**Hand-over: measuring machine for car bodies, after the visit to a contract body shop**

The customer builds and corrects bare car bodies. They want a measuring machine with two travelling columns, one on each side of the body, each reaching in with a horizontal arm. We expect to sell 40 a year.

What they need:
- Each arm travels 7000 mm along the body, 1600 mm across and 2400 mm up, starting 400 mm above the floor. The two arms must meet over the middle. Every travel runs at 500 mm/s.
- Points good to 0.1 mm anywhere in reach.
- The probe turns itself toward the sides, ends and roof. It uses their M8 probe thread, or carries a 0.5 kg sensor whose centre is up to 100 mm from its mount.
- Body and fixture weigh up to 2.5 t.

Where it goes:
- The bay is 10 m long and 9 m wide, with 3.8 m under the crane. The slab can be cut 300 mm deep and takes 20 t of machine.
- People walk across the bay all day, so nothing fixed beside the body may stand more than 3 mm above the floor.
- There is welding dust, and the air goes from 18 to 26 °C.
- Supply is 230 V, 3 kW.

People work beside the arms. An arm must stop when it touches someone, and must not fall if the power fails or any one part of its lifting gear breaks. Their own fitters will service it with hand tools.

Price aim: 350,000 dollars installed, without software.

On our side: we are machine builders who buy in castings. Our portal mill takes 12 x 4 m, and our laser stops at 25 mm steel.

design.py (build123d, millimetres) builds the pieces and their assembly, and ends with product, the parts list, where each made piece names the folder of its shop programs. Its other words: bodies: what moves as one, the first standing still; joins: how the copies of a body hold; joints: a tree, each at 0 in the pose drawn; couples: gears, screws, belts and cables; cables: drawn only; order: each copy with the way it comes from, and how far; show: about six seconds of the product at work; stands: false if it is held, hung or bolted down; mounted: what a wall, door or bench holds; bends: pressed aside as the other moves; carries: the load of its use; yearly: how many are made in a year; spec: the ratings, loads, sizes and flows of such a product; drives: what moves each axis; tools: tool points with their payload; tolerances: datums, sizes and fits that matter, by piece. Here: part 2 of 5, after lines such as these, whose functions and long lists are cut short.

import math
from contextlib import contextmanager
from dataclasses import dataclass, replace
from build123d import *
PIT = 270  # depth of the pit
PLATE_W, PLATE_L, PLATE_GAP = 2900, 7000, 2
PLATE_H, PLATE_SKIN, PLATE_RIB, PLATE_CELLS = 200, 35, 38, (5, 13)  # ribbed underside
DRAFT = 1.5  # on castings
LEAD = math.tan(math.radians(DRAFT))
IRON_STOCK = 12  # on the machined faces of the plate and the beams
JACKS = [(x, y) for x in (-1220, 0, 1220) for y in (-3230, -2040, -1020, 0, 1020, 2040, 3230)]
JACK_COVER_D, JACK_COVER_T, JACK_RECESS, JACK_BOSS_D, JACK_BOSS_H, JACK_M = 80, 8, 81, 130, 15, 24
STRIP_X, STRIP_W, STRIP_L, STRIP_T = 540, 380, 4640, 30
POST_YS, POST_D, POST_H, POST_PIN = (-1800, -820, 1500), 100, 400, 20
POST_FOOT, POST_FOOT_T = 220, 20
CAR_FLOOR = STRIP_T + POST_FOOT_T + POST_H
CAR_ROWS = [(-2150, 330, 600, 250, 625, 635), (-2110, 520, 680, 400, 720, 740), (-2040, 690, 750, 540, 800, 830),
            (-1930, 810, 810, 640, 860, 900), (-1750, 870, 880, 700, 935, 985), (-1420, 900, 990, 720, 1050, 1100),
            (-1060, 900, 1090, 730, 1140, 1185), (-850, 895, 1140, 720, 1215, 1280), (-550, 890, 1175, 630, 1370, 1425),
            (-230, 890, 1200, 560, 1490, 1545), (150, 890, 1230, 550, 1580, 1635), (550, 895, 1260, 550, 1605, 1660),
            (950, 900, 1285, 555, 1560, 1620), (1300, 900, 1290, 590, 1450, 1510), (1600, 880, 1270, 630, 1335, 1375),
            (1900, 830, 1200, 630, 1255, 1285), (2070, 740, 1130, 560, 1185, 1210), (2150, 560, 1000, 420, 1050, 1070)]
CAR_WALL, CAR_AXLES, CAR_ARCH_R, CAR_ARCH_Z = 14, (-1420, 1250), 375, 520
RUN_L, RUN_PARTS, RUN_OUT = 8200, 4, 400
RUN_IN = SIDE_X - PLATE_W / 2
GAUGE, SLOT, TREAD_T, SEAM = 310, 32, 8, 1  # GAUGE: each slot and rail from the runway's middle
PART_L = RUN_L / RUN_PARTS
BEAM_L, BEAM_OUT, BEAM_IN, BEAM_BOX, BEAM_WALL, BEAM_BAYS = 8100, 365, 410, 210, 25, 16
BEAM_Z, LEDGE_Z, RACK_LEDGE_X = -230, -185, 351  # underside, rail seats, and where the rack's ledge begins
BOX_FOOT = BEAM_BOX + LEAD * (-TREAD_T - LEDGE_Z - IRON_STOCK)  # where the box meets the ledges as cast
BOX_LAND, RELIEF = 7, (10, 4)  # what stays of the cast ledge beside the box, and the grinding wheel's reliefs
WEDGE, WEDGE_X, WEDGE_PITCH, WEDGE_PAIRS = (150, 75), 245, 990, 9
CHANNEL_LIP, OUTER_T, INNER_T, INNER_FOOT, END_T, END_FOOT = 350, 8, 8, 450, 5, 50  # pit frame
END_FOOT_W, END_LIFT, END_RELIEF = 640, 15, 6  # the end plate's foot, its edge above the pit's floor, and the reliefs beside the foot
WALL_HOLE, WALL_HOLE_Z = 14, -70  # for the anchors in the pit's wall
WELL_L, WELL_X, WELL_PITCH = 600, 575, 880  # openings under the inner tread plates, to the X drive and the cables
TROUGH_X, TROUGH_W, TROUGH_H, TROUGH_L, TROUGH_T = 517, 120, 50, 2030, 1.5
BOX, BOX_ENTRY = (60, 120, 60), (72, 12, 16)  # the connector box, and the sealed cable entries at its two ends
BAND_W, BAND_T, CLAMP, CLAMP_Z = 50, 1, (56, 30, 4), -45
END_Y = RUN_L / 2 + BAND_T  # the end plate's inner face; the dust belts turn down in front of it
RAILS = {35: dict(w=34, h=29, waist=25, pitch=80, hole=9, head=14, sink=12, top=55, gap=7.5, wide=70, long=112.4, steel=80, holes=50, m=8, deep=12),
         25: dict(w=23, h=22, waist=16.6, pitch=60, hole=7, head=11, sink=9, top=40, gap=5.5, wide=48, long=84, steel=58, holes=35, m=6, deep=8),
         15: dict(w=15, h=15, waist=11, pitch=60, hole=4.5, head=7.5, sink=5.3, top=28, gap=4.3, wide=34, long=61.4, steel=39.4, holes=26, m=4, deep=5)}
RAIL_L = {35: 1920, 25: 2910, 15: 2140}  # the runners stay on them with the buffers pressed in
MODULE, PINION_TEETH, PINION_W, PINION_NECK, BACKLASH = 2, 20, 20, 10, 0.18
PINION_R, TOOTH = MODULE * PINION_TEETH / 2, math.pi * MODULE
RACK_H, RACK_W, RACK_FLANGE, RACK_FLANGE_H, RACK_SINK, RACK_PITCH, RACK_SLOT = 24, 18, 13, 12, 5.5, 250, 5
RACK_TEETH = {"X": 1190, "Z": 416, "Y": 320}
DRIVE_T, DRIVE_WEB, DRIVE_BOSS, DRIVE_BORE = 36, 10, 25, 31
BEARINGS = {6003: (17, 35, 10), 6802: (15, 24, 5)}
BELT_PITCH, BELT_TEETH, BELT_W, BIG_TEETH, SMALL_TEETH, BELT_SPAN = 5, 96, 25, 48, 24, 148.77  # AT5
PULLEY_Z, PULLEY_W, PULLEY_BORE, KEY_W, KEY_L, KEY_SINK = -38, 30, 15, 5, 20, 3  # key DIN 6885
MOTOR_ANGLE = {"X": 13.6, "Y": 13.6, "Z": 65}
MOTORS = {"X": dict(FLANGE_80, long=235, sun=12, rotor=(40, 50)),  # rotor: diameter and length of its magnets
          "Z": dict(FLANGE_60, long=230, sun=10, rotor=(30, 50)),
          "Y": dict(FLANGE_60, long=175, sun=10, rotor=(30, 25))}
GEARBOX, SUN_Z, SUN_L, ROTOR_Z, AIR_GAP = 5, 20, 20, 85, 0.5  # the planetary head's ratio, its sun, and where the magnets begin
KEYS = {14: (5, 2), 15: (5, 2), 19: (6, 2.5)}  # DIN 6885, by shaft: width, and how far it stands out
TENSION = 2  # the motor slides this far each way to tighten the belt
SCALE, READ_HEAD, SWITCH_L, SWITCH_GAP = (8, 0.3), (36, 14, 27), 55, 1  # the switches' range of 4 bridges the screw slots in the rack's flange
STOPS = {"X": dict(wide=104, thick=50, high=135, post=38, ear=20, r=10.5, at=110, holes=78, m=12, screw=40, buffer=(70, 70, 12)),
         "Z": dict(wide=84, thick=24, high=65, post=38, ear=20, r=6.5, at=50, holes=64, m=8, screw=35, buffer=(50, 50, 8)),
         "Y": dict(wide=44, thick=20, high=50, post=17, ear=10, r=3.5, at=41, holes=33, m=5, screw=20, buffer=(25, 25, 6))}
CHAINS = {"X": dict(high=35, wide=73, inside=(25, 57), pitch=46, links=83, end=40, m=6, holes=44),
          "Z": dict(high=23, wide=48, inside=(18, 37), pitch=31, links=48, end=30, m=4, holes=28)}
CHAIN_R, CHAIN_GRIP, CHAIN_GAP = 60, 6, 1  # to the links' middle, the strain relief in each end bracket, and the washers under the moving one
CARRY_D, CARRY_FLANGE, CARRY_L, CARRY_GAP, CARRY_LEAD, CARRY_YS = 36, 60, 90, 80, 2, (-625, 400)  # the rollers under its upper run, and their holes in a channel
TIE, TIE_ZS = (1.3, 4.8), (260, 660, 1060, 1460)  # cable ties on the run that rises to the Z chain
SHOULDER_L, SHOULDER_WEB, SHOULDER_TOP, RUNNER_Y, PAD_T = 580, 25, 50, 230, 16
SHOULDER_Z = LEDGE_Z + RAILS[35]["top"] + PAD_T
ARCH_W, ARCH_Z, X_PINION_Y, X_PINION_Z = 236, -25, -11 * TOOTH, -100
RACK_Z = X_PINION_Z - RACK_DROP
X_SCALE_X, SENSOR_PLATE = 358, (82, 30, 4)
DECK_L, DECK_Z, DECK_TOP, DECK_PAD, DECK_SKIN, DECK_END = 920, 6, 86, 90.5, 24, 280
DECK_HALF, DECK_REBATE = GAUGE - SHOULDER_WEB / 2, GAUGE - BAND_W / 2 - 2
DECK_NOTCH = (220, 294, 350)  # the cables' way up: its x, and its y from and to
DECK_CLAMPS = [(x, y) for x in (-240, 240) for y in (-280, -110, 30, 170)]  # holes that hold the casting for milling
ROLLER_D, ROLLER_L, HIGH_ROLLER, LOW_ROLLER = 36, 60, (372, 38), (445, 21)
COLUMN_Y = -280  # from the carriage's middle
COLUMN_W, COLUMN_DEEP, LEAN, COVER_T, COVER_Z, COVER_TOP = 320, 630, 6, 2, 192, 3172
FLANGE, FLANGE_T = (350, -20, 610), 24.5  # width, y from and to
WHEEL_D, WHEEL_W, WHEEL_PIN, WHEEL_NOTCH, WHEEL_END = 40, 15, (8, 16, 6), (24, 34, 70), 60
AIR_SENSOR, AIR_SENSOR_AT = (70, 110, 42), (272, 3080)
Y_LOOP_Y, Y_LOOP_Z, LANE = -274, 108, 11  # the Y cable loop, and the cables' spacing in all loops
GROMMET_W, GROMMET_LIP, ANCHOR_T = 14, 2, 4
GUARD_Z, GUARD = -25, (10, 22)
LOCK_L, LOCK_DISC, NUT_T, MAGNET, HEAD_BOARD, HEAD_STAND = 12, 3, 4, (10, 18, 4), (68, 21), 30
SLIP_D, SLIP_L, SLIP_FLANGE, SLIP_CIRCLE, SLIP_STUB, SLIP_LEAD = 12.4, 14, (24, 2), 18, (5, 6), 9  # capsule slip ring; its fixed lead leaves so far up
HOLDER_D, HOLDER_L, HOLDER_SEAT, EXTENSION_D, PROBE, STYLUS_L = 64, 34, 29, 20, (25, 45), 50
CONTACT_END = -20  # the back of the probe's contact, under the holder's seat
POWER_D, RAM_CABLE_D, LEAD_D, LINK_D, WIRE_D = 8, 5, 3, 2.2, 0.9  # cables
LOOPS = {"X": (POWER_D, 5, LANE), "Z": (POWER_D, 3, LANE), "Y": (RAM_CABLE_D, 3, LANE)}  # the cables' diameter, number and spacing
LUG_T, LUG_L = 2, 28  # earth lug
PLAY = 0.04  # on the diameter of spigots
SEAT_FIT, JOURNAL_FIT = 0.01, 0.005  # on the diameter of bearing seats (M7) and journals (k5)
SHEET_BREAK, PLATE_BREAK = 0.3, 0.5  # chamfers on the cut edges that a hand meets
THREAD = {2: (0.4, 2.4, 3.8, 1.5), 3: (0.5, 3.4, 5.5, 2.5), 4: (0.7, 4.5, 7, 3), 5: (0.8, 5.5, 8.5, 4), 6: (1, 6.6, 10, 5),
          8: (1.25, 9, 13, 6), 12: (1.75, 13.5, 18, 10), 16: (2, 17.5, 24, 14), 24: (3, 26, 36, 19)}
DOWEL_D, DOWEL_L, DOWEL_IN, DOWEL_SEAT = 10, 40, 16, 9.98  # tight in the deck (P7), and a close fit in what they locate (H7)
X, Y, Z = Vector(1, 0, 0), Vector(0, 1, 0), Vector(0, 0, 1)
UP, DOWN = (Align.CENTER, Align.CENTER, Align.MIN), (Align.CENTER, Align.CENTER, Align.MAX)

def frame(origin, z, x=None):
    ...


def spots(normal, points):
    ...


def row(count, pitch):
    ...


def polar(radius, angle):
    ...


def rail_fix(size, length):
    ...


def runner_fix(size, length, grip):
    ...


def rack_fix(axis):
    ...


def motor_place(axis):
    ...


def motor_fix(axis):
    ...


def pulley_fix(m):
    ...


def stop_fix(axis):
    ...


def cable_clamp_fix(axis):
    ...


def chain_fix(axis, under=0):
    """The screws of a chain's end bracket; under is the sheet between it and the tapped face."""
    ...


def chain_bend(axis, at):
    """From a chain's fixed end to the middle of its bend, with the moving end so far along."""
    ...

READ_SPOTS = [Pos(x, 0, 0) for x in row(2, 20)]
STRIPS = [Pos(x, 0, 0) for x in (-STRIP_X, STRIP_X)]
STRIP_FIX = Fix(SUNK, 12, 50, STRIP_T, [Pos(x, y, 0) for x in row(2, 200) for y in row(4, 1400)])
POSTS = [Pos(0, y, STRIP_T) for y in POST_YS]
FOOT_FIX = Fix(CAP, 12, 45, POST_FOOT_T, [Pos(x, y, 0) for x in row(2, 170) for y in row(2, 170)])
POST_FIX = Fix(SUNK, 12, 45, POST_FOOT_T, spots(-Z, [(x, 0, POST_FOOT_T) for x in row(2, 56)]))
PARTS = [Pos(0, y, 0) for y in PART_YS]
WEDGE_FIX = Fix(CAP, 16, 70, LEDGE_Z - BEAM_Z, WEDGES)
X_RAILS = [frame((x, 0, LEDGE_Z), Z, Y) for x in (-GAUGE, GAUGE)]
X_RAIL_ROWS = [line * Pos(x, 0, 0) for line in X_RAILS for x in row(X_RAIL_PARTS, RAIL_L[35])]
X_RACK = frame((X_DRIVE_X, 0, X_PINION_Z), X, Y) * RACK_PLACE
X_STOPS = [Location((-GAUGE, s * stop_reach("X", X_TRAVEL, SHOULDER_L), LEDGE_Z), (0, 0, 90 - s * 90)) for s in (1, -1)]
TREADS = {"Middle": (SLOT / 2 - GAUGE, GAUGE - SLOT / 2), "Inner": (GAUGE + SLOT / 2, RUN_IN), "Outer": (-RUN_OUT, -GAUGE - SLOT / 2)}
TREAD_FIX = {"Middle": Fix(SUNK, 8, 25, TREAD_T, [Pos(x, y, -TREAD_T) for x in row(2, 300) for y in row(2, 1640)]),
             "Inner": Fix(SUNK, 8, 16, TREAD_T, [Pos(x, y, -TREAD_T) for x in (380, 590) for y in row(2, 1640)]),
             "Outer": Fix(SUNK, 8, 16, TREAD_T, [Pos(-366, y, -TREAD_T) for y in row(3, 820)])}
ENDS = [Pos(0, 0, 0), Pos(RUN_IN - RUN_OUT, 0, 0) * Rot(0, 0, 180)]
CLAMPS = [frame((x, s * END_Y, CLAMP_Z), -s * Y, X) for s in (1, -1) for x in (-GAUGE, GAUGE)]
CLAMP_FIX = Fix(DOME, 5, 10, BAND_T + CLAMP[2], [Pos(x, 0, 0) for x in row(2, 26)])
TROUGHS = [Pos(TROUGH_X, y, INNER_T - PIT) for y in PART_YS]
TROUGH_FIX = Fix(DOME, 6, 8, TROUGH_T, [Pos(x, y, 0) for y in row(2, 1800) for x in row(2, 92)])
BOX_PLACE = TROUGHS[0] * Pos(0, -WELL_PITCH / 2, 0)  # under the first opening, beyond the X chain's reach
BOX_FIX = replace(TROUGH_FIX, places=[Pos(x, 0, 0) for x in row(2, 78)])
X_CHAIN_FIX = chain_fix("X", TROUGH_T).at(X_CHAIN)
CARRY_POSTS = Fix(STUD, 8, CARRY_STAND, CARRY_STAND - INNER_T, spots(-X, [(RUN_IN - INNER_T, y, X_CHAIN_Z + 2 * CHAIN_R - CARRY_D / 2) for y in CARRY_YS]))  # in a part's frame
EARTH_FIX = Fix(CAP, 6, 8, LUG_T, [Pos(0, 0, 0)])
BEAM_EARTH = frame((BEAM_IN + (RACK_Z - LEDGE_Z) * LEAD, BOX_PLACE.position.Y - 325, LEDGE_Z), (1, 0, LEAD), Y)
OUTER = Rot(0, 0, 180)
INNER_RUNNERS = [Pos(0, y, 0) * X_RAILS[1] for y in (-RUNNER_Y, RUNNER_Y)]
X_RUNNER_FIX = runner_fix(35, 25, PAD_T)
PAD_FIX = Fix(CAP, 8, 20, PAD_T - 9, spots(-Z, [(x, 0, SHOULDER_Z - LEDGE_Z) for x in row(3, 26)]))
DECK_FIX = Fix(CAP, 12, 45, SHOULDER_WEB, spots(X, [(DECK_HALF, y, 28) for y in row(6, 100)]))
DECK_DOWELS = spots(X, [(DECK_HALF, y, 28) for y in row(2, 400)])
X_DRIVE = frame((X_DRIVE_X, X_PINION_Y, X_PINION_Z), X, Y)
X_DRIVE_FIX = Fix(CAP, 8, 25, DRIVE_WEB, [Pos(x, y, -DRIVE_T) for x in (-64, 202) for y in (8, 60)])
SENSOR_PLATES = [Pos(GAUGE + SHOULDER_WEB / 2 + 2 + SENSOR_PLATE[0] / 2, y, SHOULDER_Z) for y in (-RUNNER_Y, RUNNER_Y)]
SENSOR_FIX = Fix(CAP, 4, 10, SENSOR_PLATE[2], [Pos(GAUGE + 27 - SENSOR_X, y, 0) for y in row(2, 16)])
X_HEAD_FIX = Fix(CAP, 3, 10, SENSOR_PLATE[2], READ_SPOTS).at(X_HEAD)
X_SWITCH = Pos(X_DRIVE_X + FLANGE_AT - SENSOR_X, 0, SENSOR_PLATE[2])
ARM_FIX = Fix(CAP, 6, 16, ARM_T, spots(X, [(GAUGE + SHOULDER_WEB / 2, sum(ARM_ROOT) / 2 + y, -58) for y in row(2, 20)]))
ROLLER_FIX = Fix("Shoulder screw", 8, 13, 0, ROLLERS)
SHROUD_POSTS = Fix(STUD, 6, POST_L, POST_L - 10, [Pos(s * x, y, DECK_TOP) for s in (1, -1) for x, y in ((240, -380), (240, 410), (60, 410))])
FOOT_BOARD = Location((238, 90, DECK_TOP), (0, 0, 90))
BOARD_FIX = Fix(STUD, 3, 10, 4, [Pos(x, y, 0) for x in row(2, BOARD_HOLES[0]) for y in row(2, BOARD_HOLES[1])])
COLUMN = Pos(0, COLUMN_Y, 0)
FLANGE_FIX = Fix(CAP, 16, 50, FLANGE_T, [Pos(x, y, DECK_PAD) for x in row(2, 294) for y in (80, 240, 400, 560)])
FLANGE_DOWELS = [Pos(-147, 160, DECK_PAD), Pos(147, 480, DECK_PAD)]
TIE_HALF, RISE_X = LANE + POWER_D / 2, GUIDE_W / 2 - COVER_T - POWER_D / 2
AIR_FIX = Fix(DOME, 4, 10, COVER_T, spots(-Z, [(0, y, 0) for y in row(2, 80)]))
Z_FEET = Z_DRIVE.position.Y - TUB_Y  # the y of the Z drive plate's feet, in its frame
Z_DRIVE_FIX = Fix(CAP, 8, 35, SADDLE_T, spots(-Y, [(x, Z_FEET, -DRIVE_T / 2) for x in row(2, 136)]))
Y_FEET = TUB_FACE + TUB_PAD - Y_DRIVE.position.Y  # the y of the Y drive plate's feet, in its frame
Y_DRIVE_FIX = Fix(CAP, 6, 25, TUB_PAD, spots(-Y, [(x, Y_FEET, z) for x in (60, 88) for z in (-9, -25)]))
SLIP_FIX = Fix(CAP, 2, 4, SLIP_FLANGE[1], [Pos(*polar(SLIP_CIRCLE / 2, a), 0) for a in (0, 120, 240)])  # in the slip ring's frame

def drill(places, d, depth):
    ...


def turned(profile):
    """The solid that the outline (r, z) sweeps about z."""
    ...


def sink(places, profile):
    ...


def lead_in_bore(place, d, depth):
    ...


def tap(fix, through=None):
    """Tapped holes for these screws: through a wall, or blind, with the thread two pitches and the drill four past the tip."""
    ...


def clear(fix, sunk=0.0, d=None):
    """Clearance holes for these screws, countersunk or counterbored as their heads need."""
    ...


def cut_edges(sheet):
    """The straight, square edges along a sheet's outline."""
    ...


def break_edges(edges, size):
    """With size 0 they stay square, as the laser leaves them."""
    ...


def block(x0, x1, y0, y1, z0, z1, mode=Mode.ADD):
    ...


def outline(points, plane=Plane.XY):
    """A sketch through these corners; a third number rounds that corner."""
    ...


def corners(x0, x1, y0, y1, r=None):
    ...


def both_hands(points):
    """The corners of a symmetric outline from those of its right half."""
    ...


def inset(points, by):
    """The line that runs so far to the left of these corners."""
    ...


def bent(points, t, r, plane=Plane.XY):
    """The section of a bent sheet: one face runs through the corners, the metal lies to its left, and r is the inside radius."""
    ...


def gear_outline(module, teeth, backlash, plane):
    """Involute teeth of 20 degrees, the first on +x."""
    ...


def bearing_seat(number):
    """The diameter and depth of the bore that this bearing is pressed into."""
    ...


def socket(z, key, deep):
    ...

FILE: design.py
def make_nut(m, flats):
    with BuildPart() as nut:
        with BuildSketch():
            RegularPolygon(flats / 2, 6, major_radius=False)
        extrude(amount=NUT_T)
        r = flats / 2 - 0.1
        add(turned([(m / 2, 0), (r, 0), (r + 2, 1.2), (r + 2, NUT_T - 1.2), (r, NUT_T), (m / 2, NUT_T)]), mode=Mode.INTERSECT)
    return nut.part


def make_dowel():  # ISO 8735, m6, with a thread to pull it by
    with BuildPart() as dowel:
        Cylinder((DOWEL_D + 0.012) / 2, DOWEL_L, align=UP)
        chamfer(dowel.edges().filter_by(GeomType.CIRCLE), 1)
        drill([Pos(0, 0, DOWEL_L)], 6, 10)
    return dowel.part


def make_ring(bore, d, long):
    with BuildPart() as ring:
        Cylinder(d / 2, long, align=UP)
        Hole(bore / 2)
        chamfer(ring.edges().filter_by(GeomType.CIRCLE), 0.3)
    return ring.part


def make_bearing_ring(number, inner):
    bore, d, wide = BEARINGS[number]
    split = round(bore + 0.32 * (d - bore), 1)
    return make_ring(bore, split, wide) if inner else make_ring(split + 0.06, d, wide)


def rail_section(size, play):
    r = RAILS[size]
    w, n, h = r["w"] / 2 + play, r["waist"] / 2 + play, r["h"]
    return outline(both_hands([(w, -play), (w, 0.45 * h), (n, 0.58 * h), (n, 0.68 * h), (w, 0.8 * h), (w, h + play)]), Plane.YZ)


def make_rail(size):
    r = RAILS[size]
    with BuildPart() as rail:
        extrude(rail_section(size, 0), RAIL_L[size] / 2, both=True)
        seat = r["h"] - r["sink"]
        sink(rail_fix(size, 0).places, [(0, 0), (r["hole"] / 2, 0), (r["hole"] / 2, seat), (r["head"] / 2, seat), (r["head"] / 2, r["h"]), (0, r["h"])])
    return rail.part


def make_runner(size):
    r = RAILS[size]
    with BuildPart() as runner:
        block(-r["steel"] / 2, r["steel"] / 2, -r["wide"] / 2, r["wide"] / 2, r["gap"], r["top"])
        block(-r["long"] / 2, r["long"] / 2, 1 - r["wide"] / 2, r["wide"] / 2 - 1, r["gap"], r["top"] - 1.5)  # end caps with wipers
        extrude(rail_section(size, 0.03), r["long"], both=True, mode=Mode.SUBTRACT)
        drill(runner_fix(size, 0, 0).places, r["m"], r["deep"])
    return runner.part


def make_rack(axis):
    """Teeth toward +y with a gap at the middle, and a slotted screw flange beside them."""
    count, line, flank = RACK_TEETH[axis], RACK_H - MODULE, math.tan(math.radians(20))
    half, fix = count * TOOTH / 2, rack_fix(axis)
    tooth = [(s * (TOOTH / 4 - h * flank), line + h) for s, h in ((-1, -1.25 * MODULE), (-1, MODULE), (1, MODULE), (1, -1.25 * MODULE))]
    edge = [(-half, 0), (-half, tooth[0][1]), *[(x + u, y) for x in row(count, TOOTH) for u, y in tooth], (half, tooth[0][1]), (half, 0)]
    with BuildPart() as rack:
        block(-half, half, 0, RACK_FLANGE_H, RACK_W / 2, RACK_W / 2 + RACK_FLANGE)
        for wide, deep in ((THREAD[fix.m][1], RACK_FLANGE_H), (THREAD[fix.m][2] + 1, RACK_SINK)):
            with BuildSketch(Plane.XZ.offset(-RACK_FLANGE_H)):
                with Locations(*[(p.position.X, p.position.Z) for p in fix.places]):
                    SlotCenterToCenter(RACK_SLOT, wide)
            extrude(amount=deep, mode=Mode.SUBTRACT)
        extrude(Face(Wire.make_polygon([(x, y, -RACK_W / 2) for x, y in edge[::-1]])), RACK_W, dir=Z, clean=False)
    return rack.part


def make_scale(length):
    with BuildPart() as tape:
        Box(length, *SCALE, align=UP)
    return tape.part


def make_read_head():
    with BuildPart() as head:
        Box(*READ_HEAD, align=DOWN)
        chamfer(head.edges().filter_by(Axis.Z), 1.5)
        drill(READ_SPOTS, 3, 8)
    return head.part


def make_limit_switch():
    with BuildPart() as switch:  # M8 barrel; z = 0 is its sensing face
        Cylinder(4, SWITCH_L, align=UP)
        chamfer(switch.edges().filter_by(GeomType.CIRCLE), 0.5)
    return switch.part


def make_buffer(d, high, m):
    with BuildPart() as buffer:
        Cylinder(d / 2, high, align=UP)
        fillet(buffer.edges().sort_by(Axis.Z)[-1], d / 15)
        Cylinder(m / 2, 2.5 * m, align=DOWN)
    return buffer.part


def rotor_outline(axis, play=0.0, gap=0.0):
    """The rotor (r, z), from the planetary head's sun to the encoder; with play and gap, the room that it turns in."""
    m = MOTORS[axis]
    r, core = m["sun"] / 2 + play, m["rotor"][0] / 2 + gap
    start, z0, z1, end = SUN_Z + AIR_GAP - gap, ROTOR_Z - 2 * play, ROTOR_Z + m["rotor"][1] + 2 * play, m["long"] - 15 + gap
    return [(0, start), (r, start), (r, z0), (core, z0), (core, z1), (r, z1), (r, end), (0, end)]


def make_motor(axis):
    """Planetary head, servo motor and encoder; z = 0 is the flange."""
    m = MOTORS[axis]
    half = m["side"] / 2
    with BuildPart() as motor:
        extrude(outline(corners(-half, half, -half, half, 4)), 14)
        Cylinder(half - 1, 70, align=UP)
        case = both_hands([(half - 8, -half), (half, 8 - half), (half, half - 8), (half - 8, half)])
        extrude(outline(case, Plane.XY.offset(70)), m["long"] - 95)
        Cylinder(half - 3, m["long"], align=UP)
        block(half - 2, half + 12, -11, 11, m["long"] - 52, m["long"] - 28)  # socket of the one cable for power, brake and encoder
        Cylinder(m["pilot"] / 2, 3, align=DOWN)
        drill(motor_fix(axis).places, m["m"], 14)
        drill([Pos(0, 0, SUN_Z)], m["shaft"] + 6.1, SUN_Z + 3)
        sink([Pos(0, 0, SUN_Z)], corners(0, (GEARBOX - 1) * m["sun"] / 2 + AIR_GAP, -0.2, SUN_L + 0.1))
        sink([Pos(0, 0, 0)], rotor_outline(axis, PLAY / 2, AIR_GAP))
    return motor.part


def make_motor_rotor(axis):
    with BuildPart() as rotor:  # the sun's teeth and the planets aren't drawn
        add(turned(rotor_outline(axis)))
    return rotor.part


def make_motor_shaft(axis):
    """The planetary head's output: the planet carrier round the sun, and its keyed shaft."""
    m, seat = MOTORS[axis], PULLEY_Z + DRIVE_T - DRIVE_WEB
    r, (key, proud), end = m["shaft"] / 2, KEYS[m["shaft"]], seat + 0.5 - PULLEY_W
    with BuildPart() as shaft:
        add(turned([(0, SUN_Z - 0.1), (r + 3, SUN_Z - 0.1), (r + 3, seat), (r, seat), (r, end), (0, end)]))
        add(turned(corners(m["sun"] / 2 + AIR_GAP, (GEARBOX - 1) * m["sun"] / 2, SUN_Z - 0.1, SUN_Z + SUN_L)))
        block(0, r + proud, -key / 2, key / 2, seat - 5 - KEY_L, seat - 5)
        drill([frame((0, 0, end), -Z)], m["m"], 16)
    return shaft.part


def make_pulley(teeth, bore):
    """AT5 pulley; z = 0 is its hub's end, which bears on a shoulder or shim, and a groove lies on +x."""
    r, (key, proud) = teeth * BELT_PITCH / (2 * math.pi) - 0.6, KEYS[bore]
    groove = [(r, -1.85), (r - 1.3, -1.35), (r - 1.3, 1.35), (r, 1.85)]
    with BuildPart() as pulley:
        rim = [polar(q, 360 * k / teeth + math.degrees(u / r)) for k in range(teeth) for q, u in groove]
        extrude(outline(rim, Plane.XY.offset(-2)), 3 - PULLEY_W)
        Cylinder(bore / 2 + 5, PULLEY_W, align=DOWN)
        if teeth == SMALL_TEETH:
            with Locations((0, 0, -1.5), (0, 0, 0.5 - PULLEY_W)):
                Cylinder(r + 3, 1)
        lead_in_bore(Pos(0, 0, 0), bore, PULLEY_W)
        block(0, bore / 2 + proud + 0.3, -key / 2, key / 2, -PULLEY_W, 0, Mode.SUBTRACT)
    return pulley.part


def make_belt():
    """The belt's back and cords, from the large pulley at the origin to the small one on +x; its teeth aren't drawn"""
    with BuildPart() as belt:
        with BuildSketch():
            for out, mode in ((0.9, Mode.ADD), (-0.6, Mode.SUBTRACT)):
                a, b = (n * BELT_PITCH / (2 * math.pi) + out for n in (BIG_TEETH, SMALL_TEETH))
                x, y = polar(1, math.degrees(math.acos((a - b) / BELT_SPAN)))
                with BuildLine():
                    ThreePointArc((a * x, a * y), (-a, 0), (a * x, -a * y))
                    Line((a * x, -a * y), (BELT_SPAN + b * x, -b * y))
                    ThreePointArc((BELT_SPAN + b * x, -b * y), (BELT_SPAN + b, 0), (BELT_SPAN + b * x, b * y))
                    Line((BELT_SPAN + b * x, b * y), (a * x, a * y))
                make_face(mode=mode)
        extrude(amount=BELT_W / 2, both=True)
    return belt.part


def make_key():
    with BuildPart() as key:
        with BuildSketch():
            SlotOverall(KEY_L, KEY_W)
        extrude(amount=KEY_W)
    return key.part


def make_dust_belt(at):
    """It lies on the slot's edges, and runs under, over, over and under the rollers of the carriage at y = at."""
    (y0, z0), (y1, z1), r = HIGH_ROLLER, LOW_ROLLER, ROLLER_D / 2
    slope = math.atan2(z0 - z1, y1 - y0) + math.asin((2 * r + BAND_T) / math.hypot(y1 - y0, z0 - z1))
    crest, end = y0 + r * math.tan(slope / 2), END_Y - BAND_T
    toe = crest + (z0 + r) / math.tan(slope)
    under = [(-end, CLAMP_Z - 20), (-end, 0), (at - toe, 0), (at - crest, z0 + r), (at + crest, z0 + r), (at + toe, 0), (end, 0), (end, CLAMP_Z - 20)]
    over = inset(under, BAND_T)
    low, high = (0, 0, r + BAND_T, r, r, r + BAND_T, 0, 0), (0, BAND_T, r, r + BAND_T, r + BAND_T, r, BAND_T, 0)
    edge = [(*p, q) if q else p for p, q in (*zip(under, low), *zip(over[::-1], high))]
    with BuildPart() as belt:
        extrude(outline(edge, Plane.YZ), BAND_W / 2, both=True)
        for x in (p.position.X for p in CLAMP_FIX.places):  # its slit ends are pushed down behind the loosened clamps
            block(x - 3, x + 3, -END_Y, END_Y, CLAMP_Z - 20, CLAMP_Z + 10, Mode.SUBTRACT)
    return belt.part


def make_connector_box():
    with BuildPart() as box:
        extrude(outline(corners(-BOX[0] / 2, BOX[0] / 2, -BOX[1] / 2, BOX[1] / 2, 4)), BOX[2])
        block(-48, 48, -15, 15, 0, BOX_FIX.grip)
        with GridLocations(0, BOX[1] + BOX_ENTRY[1], 1, 2):
            Box(*BOX_ENTRY, align=UP)
        block(-22, 22, -45, 45, BOX[2], BOX[2] + 24)  # the socket that the cabinet's cable plugs into
        block(-18, 18, -41, 41, BOX[2] + 6, BOX[2] + 24, Mode.SUBTRACT)
        clear(BOX_FIX)
    return box.part


def make_air_sensor():
    w, h, t = AIR_SENSOR
    with BuildPart() as sensor:
        extrude(outline(corners(-w / 2, w / 2, -h / 2, h / 2, 8)), t)
        fillet(sensor.faces().sort_by(Axis.Z)[-1].edges(), 5)
        with Locations(*[(0, y, t) for y in row(5, 12)]):
            Box(w - 30, 4, 4, mode=Mode.SUBTRACT)
        drill(AIR_FIX.places, AIR_FIX.m, 9)
    return sensor.part


def make_rope_end():
    with BuildPart() as end:
        add(turned([(0, -16), (3, -16), (3, 0), (6, 0), (6, 6), (4, 8), (4, 45), (0, 45)]))
    return end.part


def make_grommet(d):
    """It grips three cables in a loop anchor's slot; the sheet lies from z = 0 up."""
    with BuildPart() as grommet:
        for wide, z, high in ((GROMMET_W + 2, -GROMMET_LIP, GROMMET_LIP), (GROMMET_W, 0, ANCHOR_T), (GROMMET_W + 5, ANCHOR_T, GROMMET_LIP)):
            with BuildSketch(Plane.XY.offset(z)):
                SlotCenterToCenter(2 * LANE, wide)
            extrude(amount=high)
        with GridLocations(LANE, 0, 3, 1):
            Hole(d / 2)
    return grommet.part


def make_cable_clamp(axis):
    """It grips the cables of a loop, which run along y."""
    (d, count, pitch), fix = LOOPS[axis], cable_clamp_fix(axis)
    with BuildPart() as clamp:
        with BuildSketch():
            RectangleRounded(2 * fix.places[1].position.X + 11, 16, 3)
        extrude(amount=fix.grip)
        drill(spots(Y, [(x, 8, d / 2 + 0.5) for x in row(count, pitch)]), d, 16)
        with GridLocations(pitch, 0, count, 1):
            Box(0.8 * d, 16, d, mode=Mode.SUBTRACT)
        clear(fix)
    return clamp.part


def chain_end(axis):
    """It is screwed down on z = 0, and the links leave it along +x; the bar across its mouth grips the cables."""
    c, (d, count, pitch), fix = CHAINS[axis], LOOPS[axis], chain_fix(axis)
    with BuildPart() as end:
        block(-c["end"], 0, -c["wide"] / 2, c["wide"] / 2, 0, c["high"])
        block(CHAIN_GRIP - c["end"], 0, -c["inside"][1] / 2, c["inside"][1] / 2, fix.grip, c["high"], Mode.SUBTRACT)
        drill(spots(-X, [(-c["end"], y, c["high"] / 2) for y in row(count, pitch)]), d, CHAIN_GRIP)
        clear(fix)
    return end.part


def make_chain(axis, at):
    """From the fixed end at the origin along +x, round the bend, and back to the moving end at x = at."""
    c, bend = CHAINS[axis], chain_bend(axis, at)
    (high, wide), mid, turn = c["inside"], c["high"] / 2 + CHAIN_R, math.pi * CHAIN_R
    end = chain_end(axis)
    with BuildPart() as chain:
        for h, w, mode in ((c["high"], c["wide"], Mode.ADD), (high, wide, Mode.SUBTRACT)):
            with BuildSketch(Plane.XZ):
                with BuildLine():
                    for r in (CHAIN_R + h / 2, CHAIN_R - h / 2):
                        Line((0, mid - r), (bend, mid - r))
                        ThreePointArc((bend, mid - r), (bend + r, mid), (bend, mid + r))
                        Line((bend, mid + r), (at, mid + r))
                    for x, z in ((0, mid - CHAIN_R), (at, mid + CHAIN_R)):
                        Line((x, z - h / 2), (x, z + h / 2))
                make_face()
            extrude(amount=w / 2, both=True, mode=mode)
        links = []
        for along in ((k + 0.5) * c["pitch"] for k in range(c["links"])):
            arc = min(max(along - bend, 0), turn)
            links.append(Pos(bend, 0, mid) * Rot(0, -math.degrees(arc / CHAIN_R), 0) * Pos(along - bend - arc, 0, -CHAIN_R))
        with Locations(*links):  # the windows between the cross bars
            Box(c["pitch"] / 2, wide, c["high"] + 6, mode=Mode.SUBTRACT)
        with Locations(Pos(0, 0, 0), Pos(at, 0, 2 * mid) * Rot(180, 0, 0)):
            add(end)
    return chain.part


def make_cable_tie():
    """Round the three rising cables and the guide's flange, whose outer face is x = 0."""
    (t, wide), deep = TIE, COVER_T + POWER_D
    with BuildPart() as tie:
        for out, mode in ((t, Mode.ADD), (0, Mode.SUBTRACT)):
            x, y, r = -deep - out, TIE_HALF + out, POWER_D / 2 + out
            extrude(outline([(x, -y, r), (out, -y), (out, y), (x, y, r)]), wide / 2, both=True, mode=mode)
        block(t, t + 4, 0, 8, -4, 4)
    return tie.part


def make_slip_ring():
    """The housing; z = 0 is its flange's seat."""
    with BuildPart() as ring:
        Cylinder(SLIP_D / 2, SLIP_L, align=UP)
        Cylinder(SLIP_FLANGE[0] / 2, SLIP_FLANGE[1], align=UP)
        Cylinder((SLIP_STUB[0] + PLAY) / 2, SLIP_L - 2, align=UP, mode=Mode.SUBTRACT)
        clear(SLIP_FIX)
    return ring.part


def make_slip_rotor():
    with BuildPart() as rotor:  # its rings and brushes aren't drawn
        add(turned(corners(0, SLIP_STUB[0] / 2, -SLIP_STUB[1], SLIP_L - 2.1)))
        chamfer(rotor.edges().sort_by(Axis.Z)[0], 0.5)
    return rotor.part


def make_earth_lug():
    with BuildPart() as lug:  # its barrel points to +x
        extrude(outline([(-6, -6, 5), (LUG_L - 10, -6), (LUG_L - 10, 6), (-6, 6, 5)]), LUG_T)
        with Locations(frame((LUG_L, 0, POWER_D / 2 + 0.5), X)):
            Cylinder(POWER_D / 2, 16, align=DOWN)
        clear(EARTH_FIX)
    return lug.part


def make_guide_wheel():
    with BuildPart() as wheel:
        Cylinder(WHEEL_D / 2, WHEEL_W, align=UP)
        fillet(wheel.edges().filter_by(GeomType.CIRCLE), 2)
        Hole(WHEEL_PIN[0] / 2 + 0.05)
    return wheel.part


def make_guard_strip(length):
    with BuildPart() as strip:
        extrude(outline([(0, -GUARD[1] / 2), (0, GUARD[1] / 2), (-GUARD[0], GUARD[1] / 2, 6), (-GUARD[0], -GUARD[1] / 2, 6)], Plane.YZ), -length)
    return strip.part


def make_probe_contact():
    with BuildPart() as contact:  # an insulated, sprung pin, which meets the middle of the probe's stud
        add(turned([(0, CONTACT_END), (3.37, CONTACT_END), (3.37, -10), (0.75, -10), (0.75, -8), (0, -8)]))
    return contact.part


def make_extension(length):
    r = EXTENSION_D / 2
    with BuildPart() as extension:  # M8 probe thread at both ends
        add(turned([(0, -8), (4, -8), (4, 0), (r, 0), (r, 20), (r - 1, 21), (r - 1, length - 21), (r, length - 20), (r, length), (4, length), (4, length - 10), (0, length - 10)]))
    return extension.part


def make_probe():
    r, long = PROBE[0] / 2, PROBE[1]
    with BuildPart() as probe:  # M3 stylus thread
        add(turned([(0, -8), (4, -8), (4, 0), (r, 0), (r, long - 10), (5, long), (1.5, long), (1.5, long - 5), (0, long - 5)]))
    return probe.part


def make_stylus():
    with BuildPart() as stylus:
        add(turned([(0, -3.5), (1.5, -3.5), (1.5, 0), (2.5, 0), (2.5, 6), (1.25, 8), (1.25, STYLUS_L), (0, STYLUS_L)]))
        with Locations((0, 0, STYLUS_L)):
            Sphere(3)
    return stylus.part


# ---------------------------------------------------------------- plate, fixture and car body

def plate_casting():
    """As cast, with stock on its top and its long edges."""
    w, pitch = PLATE_W / 2 - PLATE_GAP + IRON_STOCK, [(PLATE_W - PLATE_RIB - 8) / PLATE_CELLS[0], (PLATE_L - PLATE_RIB - 4) / PLATE_CELLS[1]]
    a, b = ((p - PLATE_RIB) / 2 for p in pitch)
    with BuildPart(mode=Mode.PRIVATE) as cell:
        extrude(outline(corners(-a - 4, a + 4, -b - 4, b + 4, 34), Plane.XY.offset(-PLATE_H)), PLATE_H - PLATE_SKIN, taper=DRAFT)
        fillet(cell.faces().sort_by(Axis.Z)[-1].edges(), 12)
    with BuildPart(mode=Mode.PRIVATE) as dimple:  # the covers' recesses are cast small, so that the bosses freeze with the skin
        Cone(JACK_RECESS / 2 - JACK_COVER_T, JACK_RECESS / 2 - JACK_COVER_T + 1, IRON_STOCK + 2, align=UP)
        fillet(dimple.edges().sort_by(Axis.Z)[0], 4)
    with BuildPart() as plate:
        parting = Plane.XY.offset(-JACK_COVER_T)
        for plane, high in ((parting, JACK_COVER_T + IRON_STOCK), (parting.reverse(), PLATE_H - JACK_COVER_T)):
            extrude(outline(corners(-w, w, -PLATE_L / 2, PLATE_L / 2), plane), high, taper=DRAFT)
        with GridLocations(*pitch, *PLATE_CELLS):
            add(cell.part, mode=Mode.SUBTRACT)
        with Locations(*[(x, y, -PLATE_SKIN) for x, y in JACKS]):
            Cone(JACK_BOSS_D / 2 - JACK_BOSS_H, JACK_BOSS_D / 2, JACK_BOSS_H, align=DOWN)
        with Locations(*[(x, y, -1) for x, y in JACKS]):
            add(dimple.part, mode=Mode.SUBTRACT)
    return plate.part


def make_fixture_plate():
    with BuildPart() as plate:  # top flat to DIN 876; the long edges are milled to lie between the runways
        add(plate_casting())
        Box(PLATE_W - 2 * PLATE_GAP, 2 * PLATE_L, 2 * PLATE_H, align=DOWN, mode=Mode.INTERSECT)
        break_edges(plate.faces().sort_by(Axis.Z)[-1].outer_wire().edges(), PLATE_BREAK)
        drill([Pos(x, y, 0) for x, y in JACKS], JACK_RECESS, JACK_COVER_T)
        drill([Pos(x, y, -JACK_COVER_T) for x, y in JACKS], JACK_M, PLATE_SKIN + JACK_BOSS_H)
        tap(STRIP_FIX.at(*STRIPS), PLATE_SKIN + 1)
    return plate.part


def make_jack():
    with BuildPart() as jack:
        add(turned([(0, 0), (70, 0), (70, 14), (30, 34), (JACK_M / 2, 34), (JACK_M / 2, PIT - 14), (0, PIT - 14)]))
        socket(PIT - 14, 12, 12)
    return jack.part


def make_jack_cover():
    with BuildPart() as cover:
        Cylinder(JACK_COVER_D / 2, JACK_COVER_T, align=UP)
        Hole(5)  # for the lifting hook
    return cover.part


def make_fixture_strip():
    with BuildPart() as strip:
        Box(STRIP_W, STRIP_L, STRIP_T, align=UP)
        chamfer(strip.edges().group_by(Axis.Z)[-1], PLATE_BREAK)
        clear(STRIP_FIX)
        tap(FOOT_FIX.at(*POSTS), STRIP_T)
    return strip.part


def make_post_foot():
    with BuildPart() as foot:
        with BuildSketch():
            RectangleRounded(POST_FOOT, POST_FOOT, 15)
        extrude(amount=POST_FOOT_T)
        clear(FOOT_FIX)
        clear(POST_FIX)
    return foot.part


def make_post():
    r, pin = POST_D / 2, POST_PIN / 2
    with BuildPart() as post:
        add(turned([(0, 0), (r - 1, 0), (r, 1), (r, POST_H - 40), (r - 20, POST_H), (pin, POST_H), (pin, POST_H + 20), (pin - 3, POST_H + 28), (0, POST_H + 28)]))
        tap(POST_FIX.at(Pos(0, 0, -POST_FOOT_T)))
    return post.part


def car_form(wall):
    """The body's skin, or with wall the room inside it, lofted through CAR_ROWS."""
    sections = []
    for k, (y, half, waist, edge, eaves, crown) in enumerate(CAR_ROWS):
        y += wall * ((k == 0) - (k == len(CAR_ROWS) - 1))
        half, edge, eaves, crown, floor = half - 2 * wall, edge - wall, eaves - wall, crown - wall, CAR_FLOOR + wall
        waist -= wall
        side = [(half - 45, floor), (half - 8, floor + 0.3 * (waist - floor)), (half, floor + 0.62 * (waist - floor)), (half - 32, waist - 25),
                ((half - 32 + edge) / 2 + 12, (waist + eaves) / 2 + 4), (edge - 15, eaves), (edge / 2, crown - (crown - eaves) / 5)]
        points = [(x, y, z) for x, z in (*side, (0, crown), *[(-x, z) for x, z in side[::-1]])]
        arch = Edge.make_spline([Vector(p) for p in points], parameters=[0, 1.5, 3, 4.5, 5.7, 7, 9, 11, 13, 15, 16.3, 17.5, 19, 20.5, 22])
        sections.append(Wire([arch, Edge.make_line(points[-1], points[0])]))
    return Solid.make_loft(sections)


def make_car_body():
    """A coupe in white, without glass, lamps and wheels: the work that is measured."""
    with BuildPart() as car:
        add(car_form(0))
        add(car_form(CAR_WALL), mode=Mode.SUBTRACT)
        windscreen = both_hands([(330, -1045, 900), (690, -900, 50), (505, -255, 50), (250, -300, 900)])
        back_light = both_hands([(490, 1180, 60), (560, 1560, 60)])
        for pane, z in ((windscreen, 1100), (back_light, 1280)):
            extrude(outline(pane, Plane.XY.offset(z)), 600, mode=Mode.SUBTRACT)
        door = [(-720, 1185, 8), (480, 1275, 20), (520, 1565, 20), (150, 1540, 900), (-210, 1445, 700)]
        quarter = [(560, 1282, 20), (1220, 1325, 25), (1150, 1440, 80), (900, 1530, 600), (600, 1562, 20)]
        for pane in (door, quarter):
            extrude(outline(pane, Plane.YZ), 1000, both=True, mode=Mode.SUBTRACT)
        with Locations(*[frame((s * 600, y, CAR_ARCH_Z), s * X) for s in (1, -1) for y in CAR_AXLES]):
            Cylinder(CAR_ARCH_R, 400, align=UP, mode=Mode.SUBTRACT)
        for s in (1, -1):
            for opening in (corners(s * 40, s * 290, 640, 735, 35), corners(s * 370, s * 760, 655, 765, 35)):  # grille and lamp
                extrude(outline(opening, Plane.XZ.offset(1850)), 400, mode=Mode.SUBTRACT)
            extrude(outline(corners(s * 380, s * 740, 950, 1070, 35), Plane.XZ.offset(-2300)), 350, mode=Mode.SUBTRACT)
        extrude(outline(corners(-430, 430, 480, 530, 20), Plane.XZ.offset(2000)), 300, mode=Mode.SUBTRACT)
        extrude(outline(corners(-1130, -890, 930, 985, 20), Plane.YZ), 1000, both=True, mode=Mode.SUBTRACT)  # side vents
        drill([Pos(x, y, CAR_FLOOR + 40) for x in (-STRIP_X, STRIP_X) for y in POST_YS], POST_PIN + 0.5, 50)
    return car.part


# ---------------------------------------------------------------- runway

def beam_section(stock=0.0):
    """A box with a ledge on each side. Stock lies on all its seats and on the side of the rack's ledge; the reliefs beside the rails' seats are milled."""
    low, ledge, seat, top, out = BEAM_Z - stock, LEDGE_Z + stock, RACK_Z + stock, stock - TREAD_T, stock * LEAD
    land, step, relief, cast = BOX_FOOT + BOX_LAND, RACK_LEDGE_X - stock, LEDGE_Z - RELIEF[1], LEDGE_Z + IRON_STOCK
    by_rack, by_box = [(step - 1.3, ledge, 6)], []
    if not stock:
        by_rack = [(step - 1.3, relief, 3), (step + 2 - RELIEF[0], relief, 3), (step - RELIEF[0], ledge)]
        by_box = [(land + RELIEF[0], ledge), (land + RELIEF[0] - 2, relief, 3), (land, relief, 3), (land, cast)]
    return outline([(-BEAM_OUT - (LEDGE_Z - low) * LEAD, low), (BEAM_IN + (RACK_Z - low) * LEAD, low), (BEAM_IN - out, seat), (step, seat), *by_rack,
                    *both_hands([*by_box, (BOX_FOOT, cast, 6), (BEAM_BOX - out, top)]), (out - BEAM_OUT, ledge)], Plane.XZ)


def beam_form(stock=0.0):
    """Ribbed, and open below; with stock, as cast."""
    pitch, low, out = (BEAM_L - 2 * BEAM_WALL) / BEAM_BAYS, BEAM_Z - stock - 1, stock * LEAD
    a, b = BOX_FOOT - BEAM_WALL + out, (pitch - BEAM_WALL) / 2 + 3 + out
    with BuildPart(mode=Mode.PRIVATE) as bay:
        extrude(outline(corners(-a, a, -b, b, 30 + out), Plane.XY.offset(low)), -low - TREAD_T - BEAM_WALL, taper=DRAFT)
        fillet(bay.faces().sort_by(Axis.Z)[-1].edges(), 10)
    with BuildPart() as beam:
        extrude(beam_section(stock), BEAM_L / 2 + 1, both=True)
        extrude(outline(both_hands([(BEAM_L / 2 + out, low), (BEAM_L / 2 + LEAD * BEAM_Z - out, stock)]), Plane.YZ), 500, both=True, mode=Mode.INTERSECT)
        with GridLocations(1, pitch, 1, BEAM_BAYS):
            add(bay.part, mode=Mode.SUBTRACT)
    return beam.part


def make_beam():
    with BuildPart() as beam:
        add(beam_form())
        break_edges(beam.faces().sort_by(Axis.Z)[0].edges(), PLATE_BREAK)
        tap(rail_fix(35, 30).at(*X_RAIL_ROWS))
        tap(rack_fix("X").at(X_RACK))
        tap(stop_fix("X").at(*X_STOPS))
        tap(EARTH_FIX.at(BEAM_EARTH))
        tap(TREAD_FIX["Middle"].at(*PARTS), BEAM_WALL + 1)
        clear(WEDGE_FIX, d=20)
    return beam.part


def make_wedge():
    with BuildPart() as wedge:  # z = 0 is its top
        Box(*WEDGE, PIT + BEAM_Z, align=DOWN)
        for s in (1, -1):
            extrude(outline([(-75, -14), (75, -19), (75, -21), (-75, -26)], Plane.XZ.offset(s * WEDGE[1] / 2)), 4, both=True, mode=Mode.SUBTRACT)
        drill([Pos(0, 0, 0)], WEDGE_FIX.m, 34)
    return wedge.part


def make_tread(which, broken=PLATE_BREAK):
    with BuildPart() as tread:
        block(*TREADS[which], (SEAM - PART_L) / 2, (PART_L - SEAM) / 2, -TREAD_T, 0)
        break_edges(cut_edges(tread.part) if which == "Outer" else tread.edges().group_by(Axis.Z)[-1], broken)
        clear(TREAD_FIX[which])
    return tread.part


def anchor_holes(places, t):
    """Each place lies on the back of a sheet of that thickness; the mouth there is broken."""
    for place in places:
        lead_in_bore(place, WALL_HOLE, t)


def make_outer_channel(broken=SHEET_BREAK):
    section = [(-CHANNEL_LIP, -TREAD_T), (-RUN_OUT, -TREAD_T), (-RUN_OUT, -PIT), (-CHANNEL_LIP + 15, -PIT)]
    with BuildPart() as channel:
        extrude(bent(section, OUTER_T, 12, Plane.XZ), (PART_L - SEAM) / 2, both=True)
        break_edges(cut_edges(channel.part), broken)
        tap(TREAD_FIX["Outer"], OUTER_T)
        anchor_holes(spots(-X, [(-RUN_OUT, y, WALL_HOLE_Z) for y in row(2, WELL_PITCH)]), OUTER_T)
    return channel.part

def make_inner_channel(broken=SHEET_BREAK):
    section = [(INNER_FOOT, -PIT), (RUN_IN, -PIT), (RUN_IN, -TREAD_T), (CHANNEL_LIP, -TREAD_T)]
    with BuildPart() as channel:
        extrude(bent(section, INNER_T, 12, Plane.XZ), (PART_L - SEAM) / 2, both=True)
        break_edges([e for e in cut_edges(channel.part) if e.length < RUN_IN], broken)  # its ends
        for y in row(2, WELL_PITCH):
            extrude(outline(corners(0, WELL_X, y - WELL_L / 2, y + WELL_L / 2, 30), Plane.XY.offset(-TREAD_T)), -INNER_T, mode=Mode.SUBTRACT)
        anchor_holes(spots(X, [(RUN_IN, y, WALL_HOLE_Z) for y in row(2, WELL_PITCH)]), INNER_T)
        tap(TREAD_FIX["Inner"], INNER_T)
        tap(TROUGH_FIX.at(Pos(TROUGH_X, 0, INNER_T - PIT)), INNER_T)
        tap(BOX_FIX.at(PARTS[0].inverse() * BOX_PLACE), INNER_T)
        tap(X_CHAIN_FIX.at(PARTS[2].inverse()), INNER_T)
        tap(CARRY_POSTS, INNER_T)
    return channel.part


def make_end_plate(broken=SHEET_BREAK):
    mid, back = (RUN_IN - RUN_OUT) / 2, END_Y + END_T
    with BuildPart() as plate:
        extrude(bent([(back - END_FOOT, -PIT), (back, -PIT), (back, 0)], END_T, 6, Plane.YZ.offset(mid)), END_FOOT_W / 2, both=True)
        extrude(outline(corners(-RUN_OUT, RUN_IN, END_LIFT - PIT, 0, 2), Plane.XZ.offset(-back)), END_T)
        with Locations(*[(mid + x, back, END_LIFT - PIT) for x in row(2, END_FOOT_W + END_RELIEF)]):
            Box(END_RELIEF, 2 * END_T, 2 * END_RELIEF, mode=Mode.SUBTRACT)
        break_edges([e for e in cut_edges(plate.part) if round(e.length) != END_FOOT_W], broken)  # all but the foot's toe, which lies inside the pit
        anchor_holes(spots(Y, [(mid + x, back, WALL_HOLE_Z) for x in row(2, 730)]), END_T)
        tap(CLAMP_FIX.at(*CLAMPS[:2], *[ENDS[1].inverse() * c for c in CLAMPS[2:]]), END_T)
    return plate.part


def make_belt_clamp():
    with BuildPart() as clamp:
        with BuildSketch(Plane.XY.offset(BAND_T)):
            RectangleRounded(*CLAMP[:2], 3)
        extrude(amount=CLAMP[2])
        clear(CLAMP_FIX)
    return clamp.part


def make_trough():
    with BuildPart() as trough:
        extrude(bent([(-TROUGH_W / 2, TROUGH_H), (-TROUGH_W / 2, 0), (TROUGH_W / 2, 0), (TROUGH_W / 2, TROUGH_H)], TROUGH_T, 2, Plane.XZ), TROUGH_L / 2, both=True)
        clear(TROUGH_FIX, d=7.5)
        clear(X_CHAIN_FIX.at(TROUGHS[2].inverse()), d=7.5)
    return trough.part


def make_chain_roller():
    """It carries the X chain's upper run, and its flanges keep that in line."""
    r, rim, bore, ends = CARRY_D / 2, CARRY_FLANGE / 2, 5.1, (0.2, CARRY_L - 0.2)
    z0, z1 = (CARRY_L / 2 + z for z in row(2, CARRY_GAP))
    with BuildPart() as roller:
        add(turned([(bore, ends[0]), (rim - 1, ends[0]), (rim, ends[0] + 1), (rim, z0 - CARRY_LEAD), (rim - CARRY_LEAD, z0), (r, z0),
                    (r, z1), (rim - CARRY_LEAD, z1), (rim, z1 + CARRY_LEAD), (rim, ends[1] - 1), (rim - 1, ends[1]), (bore, ends[1])]))
    return roller.part


def buffer_place(axis):
    return frame((0, -STOPS[axis]["thick"] / 2, STOPS[axis]["at"]), -Y)


def make_stop(axis):
    s = STOPS[axis]
    edge = [(s["wide"] / 2, 0), (s["wide"] / 2, s["ear"]), (s["post"] / 2, s["ear"], s["r"]), (s["post"] / 2, s["high"], 4)]
    with BuildPart() as stop:
        extrude(outline(both_hands(edge), Plane.XZ), s["thick"] / 2, both=True)
        clear(stop_fix(axis))
        drill([buffer_place(axis)], s["buffer"][2], s["thick"])
    return stop.part


# ---------------------------------------------------------------- drives

def make_pinion_shaft():
    d, end = BEARINGS[6003][0] + JOURNAL_FIT, PULLEY_Z - PULLEY_W + 0.5
    seat = (PULLEY_BORE - 0.01) / 2
    with BuildPart() as shaft:
        add(turned([(0, end), (seat - 0.5, end), (seat, end + 0.5), (seat, PULLEY_Z), (d / 2 - 0.3, PULLEY_Z), (d / 2, PULLEY_Z + 0.6), (d / 2, 0), (11, 0), (11, PINION_NECK), (0, PINION_NECK)]))
        extrude(gear_outline(MODULE, PINION_TEETH, BACKLASH, Plane.XY.offset(PINION_NECK)), PINION_W)
        with BuildSketch(Plane(KEY_PLACE)):
            SlotOverall(KEY_L, KEY_W)
        extrude(amount=KEY_W, mode=Mode.SUBTRACT)
        tap(pulley_fix(PINION_M))
    return shaft.part


KEY_PLACE = frame((PULLEY_BORE / 2 - KEY_SINK, 0, PULLEY_Z - PULLEY_W / 2), X, Z)
PINION_M = 6  # the screw in the pinion shaft's end clamps pulley, shim, inner rings and spacer against the neck
SHIM = (17.1, 22, -PULLEY_Z - DRIVE_T)  # between the pulley's hub and the inner ring


def make_drive_plate(axis):
    """It carries the pinion's bearings, and the motor on slots. Its outline suits the carriage that it is screwed to."""
    x, y, _ = tuple(motor_place(axis).position)
    m, b = MOTORS[axis], DRIVE_BOSS
    half = m["side"] / 2 + 4
    if axis == "X":
        plate = [(-76, -12, 6), (-b, -12, 9), (-b, -b, 3), (b, -b, 3), (b, -12, 9), (214, -12, 6), (214, 78, 6), (-76, 78, 6)]
        thick, fix = corners(-b, b, -b, b, 3), X_DRIVE_FIX
    elif axis == "Y":
        plate = [(-b, -b, 12), (b, -b, 12), (b, Y_FEET, 9), (x + half + 2, Y_FEET, 4), (x + half + 2, y + half, 4), (60, y + half, 20), (-b, b, 12)]
        thick, fix = corners(-b - 1, 98, -b - 1, y + half + 1), Y_DRIVE_FIX
    else:
        plate = [(-b, -b, 12), (b, -b, 12), (b, Z_FEET, 9), (x + half, Z_FEET, 4), (x + half, y + half + 2, 4), (x - half, y + half + 2, 4), (-80, 46, 10), (-80, Z_FEET), (-b, Z_FEET, 9)]
        thick, fix = corners(-81, x + half + 1, -b - 1, 46), Z_DRIVE_FIX
    d, wide = bearing_seat(6003)
    with BuildPart() as drive:
        extrude(outline(plate, Plane.XY.offset(-DRIVE_T)), DRIVE_WEB)
        extrude(outline(plate) & outline(thick), DRIVE_T, dir=-Z)
        seat = [(d / 2 + 0.5, 0), (d / 2, -0.5), (d / 2, -wide), (DRIVE_BORE / 2, -wide)]
        sink([Pos(0, 0, 0)], [(0, 0), *seat, *[(r, -DRIVE_T - z) for r, z in seat[::-1]], (0, -DRIVE_T)])
        with BuildSketch(Plane(motor_place(axis))):
            SlotCenterToCenter(2 * TENSION, m["pilot"] + 0.2, rotation=MOTOR_ANGLE[axis])
            with PolarLocations(m["circle"] / 2, 4, 45, rotate=False):
                SlotCenterToCenter(2 * TENSION, THREAD[m["m"]][1], rotation=MOTOR_ANGLE[axis])
        extrude(amount=-DRIVE_WEB, mode=Mode.SUBTRACT)
        (clear if axis == "X" else tap)(fix)
    return drive.part


# ---------------------------------------------------------------- X carriage

def make_runner_pad():
    r = RAILS[35]
    with BuildPart() as pad:  # in the runner's frame
        block(-r["steel"] / 2, r["steel"] / 2, -r["wide"] / 2, r["wide"] / 2, r["top"], r["top"] + PAD_T)
        clear(X_RUNNER_FIX)
        clear(PAD_FIX, PAD_T - PAD_FIX.grip)
        tap(SENSOR_FIX.at(INNER_RUNNERS[0].inverse() * SENSOR_PLATES[0]))
    return pad.part


def make_shoulder(inner, stock=0.0):
    """It stands on the runners' pads and rises through the slot. The inner one arches over the X drive's belt."""
    half, low = SHOULDER_L / 2, SHOULDER_Z - stock
    arch = [(ARCH_W / 2, ARCH_Z, 11), (ARCH_W / 2, low)] if inner else []
    with BuildPart() as shoulder:
        extrude(outline(both_hands([*arch, (half, low), (half, SHOULDER_TOP, 3)]), Plane.YZ.offset(DECK_HALF)), SHOULDER_WEB)
        tap(PAD_FIX.at(*(INNER_RUNNERS if inner else X_RAILS[1:])))
        clear(DECK_FIX)
        drill([p * Pos(0, 0, SHOULDER_WEB) for p in DECK_DOWELS], DOWEL_D, SHOULDER_WEB)
        if inner:
            tap(X_DRIVE_FIX.at(X_DRIVE))
            tap(ARM_FIX)
    return shoulder.part


def deck_casting(stock=0.0):
    """As cast, with stock and draft round its outline and stock on the column's pad; the outline is milled square."""
    a, b, c, d = DECK_HALF + stock, DECK_END + stock, SHOULDER_L / 2 + stock, DECK_L / 2 + stock
    x, y0, y1 = DECK_NOTCH[0] + stock, DECK_NOTCH[1] + stock, DECK_NOTCH[2] - stock
    edge = [(b, -d, 10), (b, -c, 11), (a, -c), (a, y0), (x, y0, 14), (x, y1, 14), (b, y1), (b, d, 10),
            (-b, d, 10), (-b, c, 11), (-a, c), (-a, -c), (-b, -c, 11), (-b, -d, 10)]
    bays = [corners(s * 10, s * 262, *ys) for s in (1, -1) for ys in ((-270, -120), (-100, 20), (40, 160))]
    bays += [corners(-252, 252, -438, -290), corners(-254, -10, 180, 438),
             [(10, 180), (262, 180), (262, 272), (198, 272), (198, 382), (252, 382), (252, 438), (10, 438)]]
    with BuildPart() as deck:
        extrude(outline(edge, Plane.XY.offset(DECK_TOP)), DECK_Z - DECK_TOP, taper=DRAFT * bool(stock))
        pad = corners(-FLANGE[0] / 2 - 4, FLANGE[0] / 2 + 4, COLUMN_Y + FLANGE[1] - 4, COLUMN_Y + FLANGE[2] + 4, 12)
        extrude(outline(pad, Plane.XY.offset(DECK_TOP)), DECK_PAD - DECK_TOP + min(stock, 3), taper=10)
        fillet(deck.faces().filter_by(Axis.Z).sort_by(Axis.Z)[-2].inner_wires()[0].edges(), 3)
        for bay in bays:
            with BuildPart(mode=Mode.SUBTRACT) as pocket:
                extrude(outline([(*p, 22) for p in bay], Plane.XY.offset(DECK_Z)), DECK_TOP - DECK_SKIN - DECK_Z, taper=2)
                fillet(pocket.faces().sort_by(Axis.Z)[-1].edges(), 8)
    return deck.part


def make_deck():
    with BuildPart() as deck:
        add(deck_casting())
        for s in (1, -1):  # the dust belts pass over these rebates
            block(s * DECK_REBATE, s * GAUGE, -DECK_L / 2, DECK_L / 2, SHOULDER_TOP, DECK_TOP, Mode.SUBTRACT)
        tap(DECK_FIX.at(Pos(0, 0, 0), OUTER))
        tap(ROLLER_FIX)
        tap(FLANGE_FIX.at(COLUMN))
        tap(SHROUD_POSTS)
        tap(BOARD_FIX.at(FOOT_BOARD))
        dowels = [*[f * p for f in (Pos(0, 0, 0), OUTER) for p in DECK_DOWELS], *[COLUMN * p for p in FLANGE_DOWELS]]
        sink(dowels, [(0, 0), (DOWEL_SEAT / 2, 0), (DOWEL_SEAT / 2, -20), (0, -23)])
        drill([Pos(x, y, DECK_TOP) for x, y in DECK_CLAMPS], 9, DECK_TOP - DECK_Z)
    return deck.part


def make_roller():
    r, bore = ROLLER_D / 2, 5.1
    with BuildPart() as roller:
        add(turned([(bore, 0.2), (r - 1, 0.2), (r, 1.2), (r, ROLLER_L - 1.2), (r - 1, ROLLER_L - 0.2), (bore, ROLLER_L - 0.2)]))
    return roller.part


def make_sensor_plate():
    with BuildPart() as plate:
        with BuildSketch():
            RectangleRounded(*SENSOR_PLATE[:2], 3)
        extrude(amount=SENSOR_PLATE[2])
        clear(SENSOR_FIX)
        clear(X_HEAD_FIX)
        drill([X_SWITCH], 8, SENSOR_PLATE[2])
    return plate.part
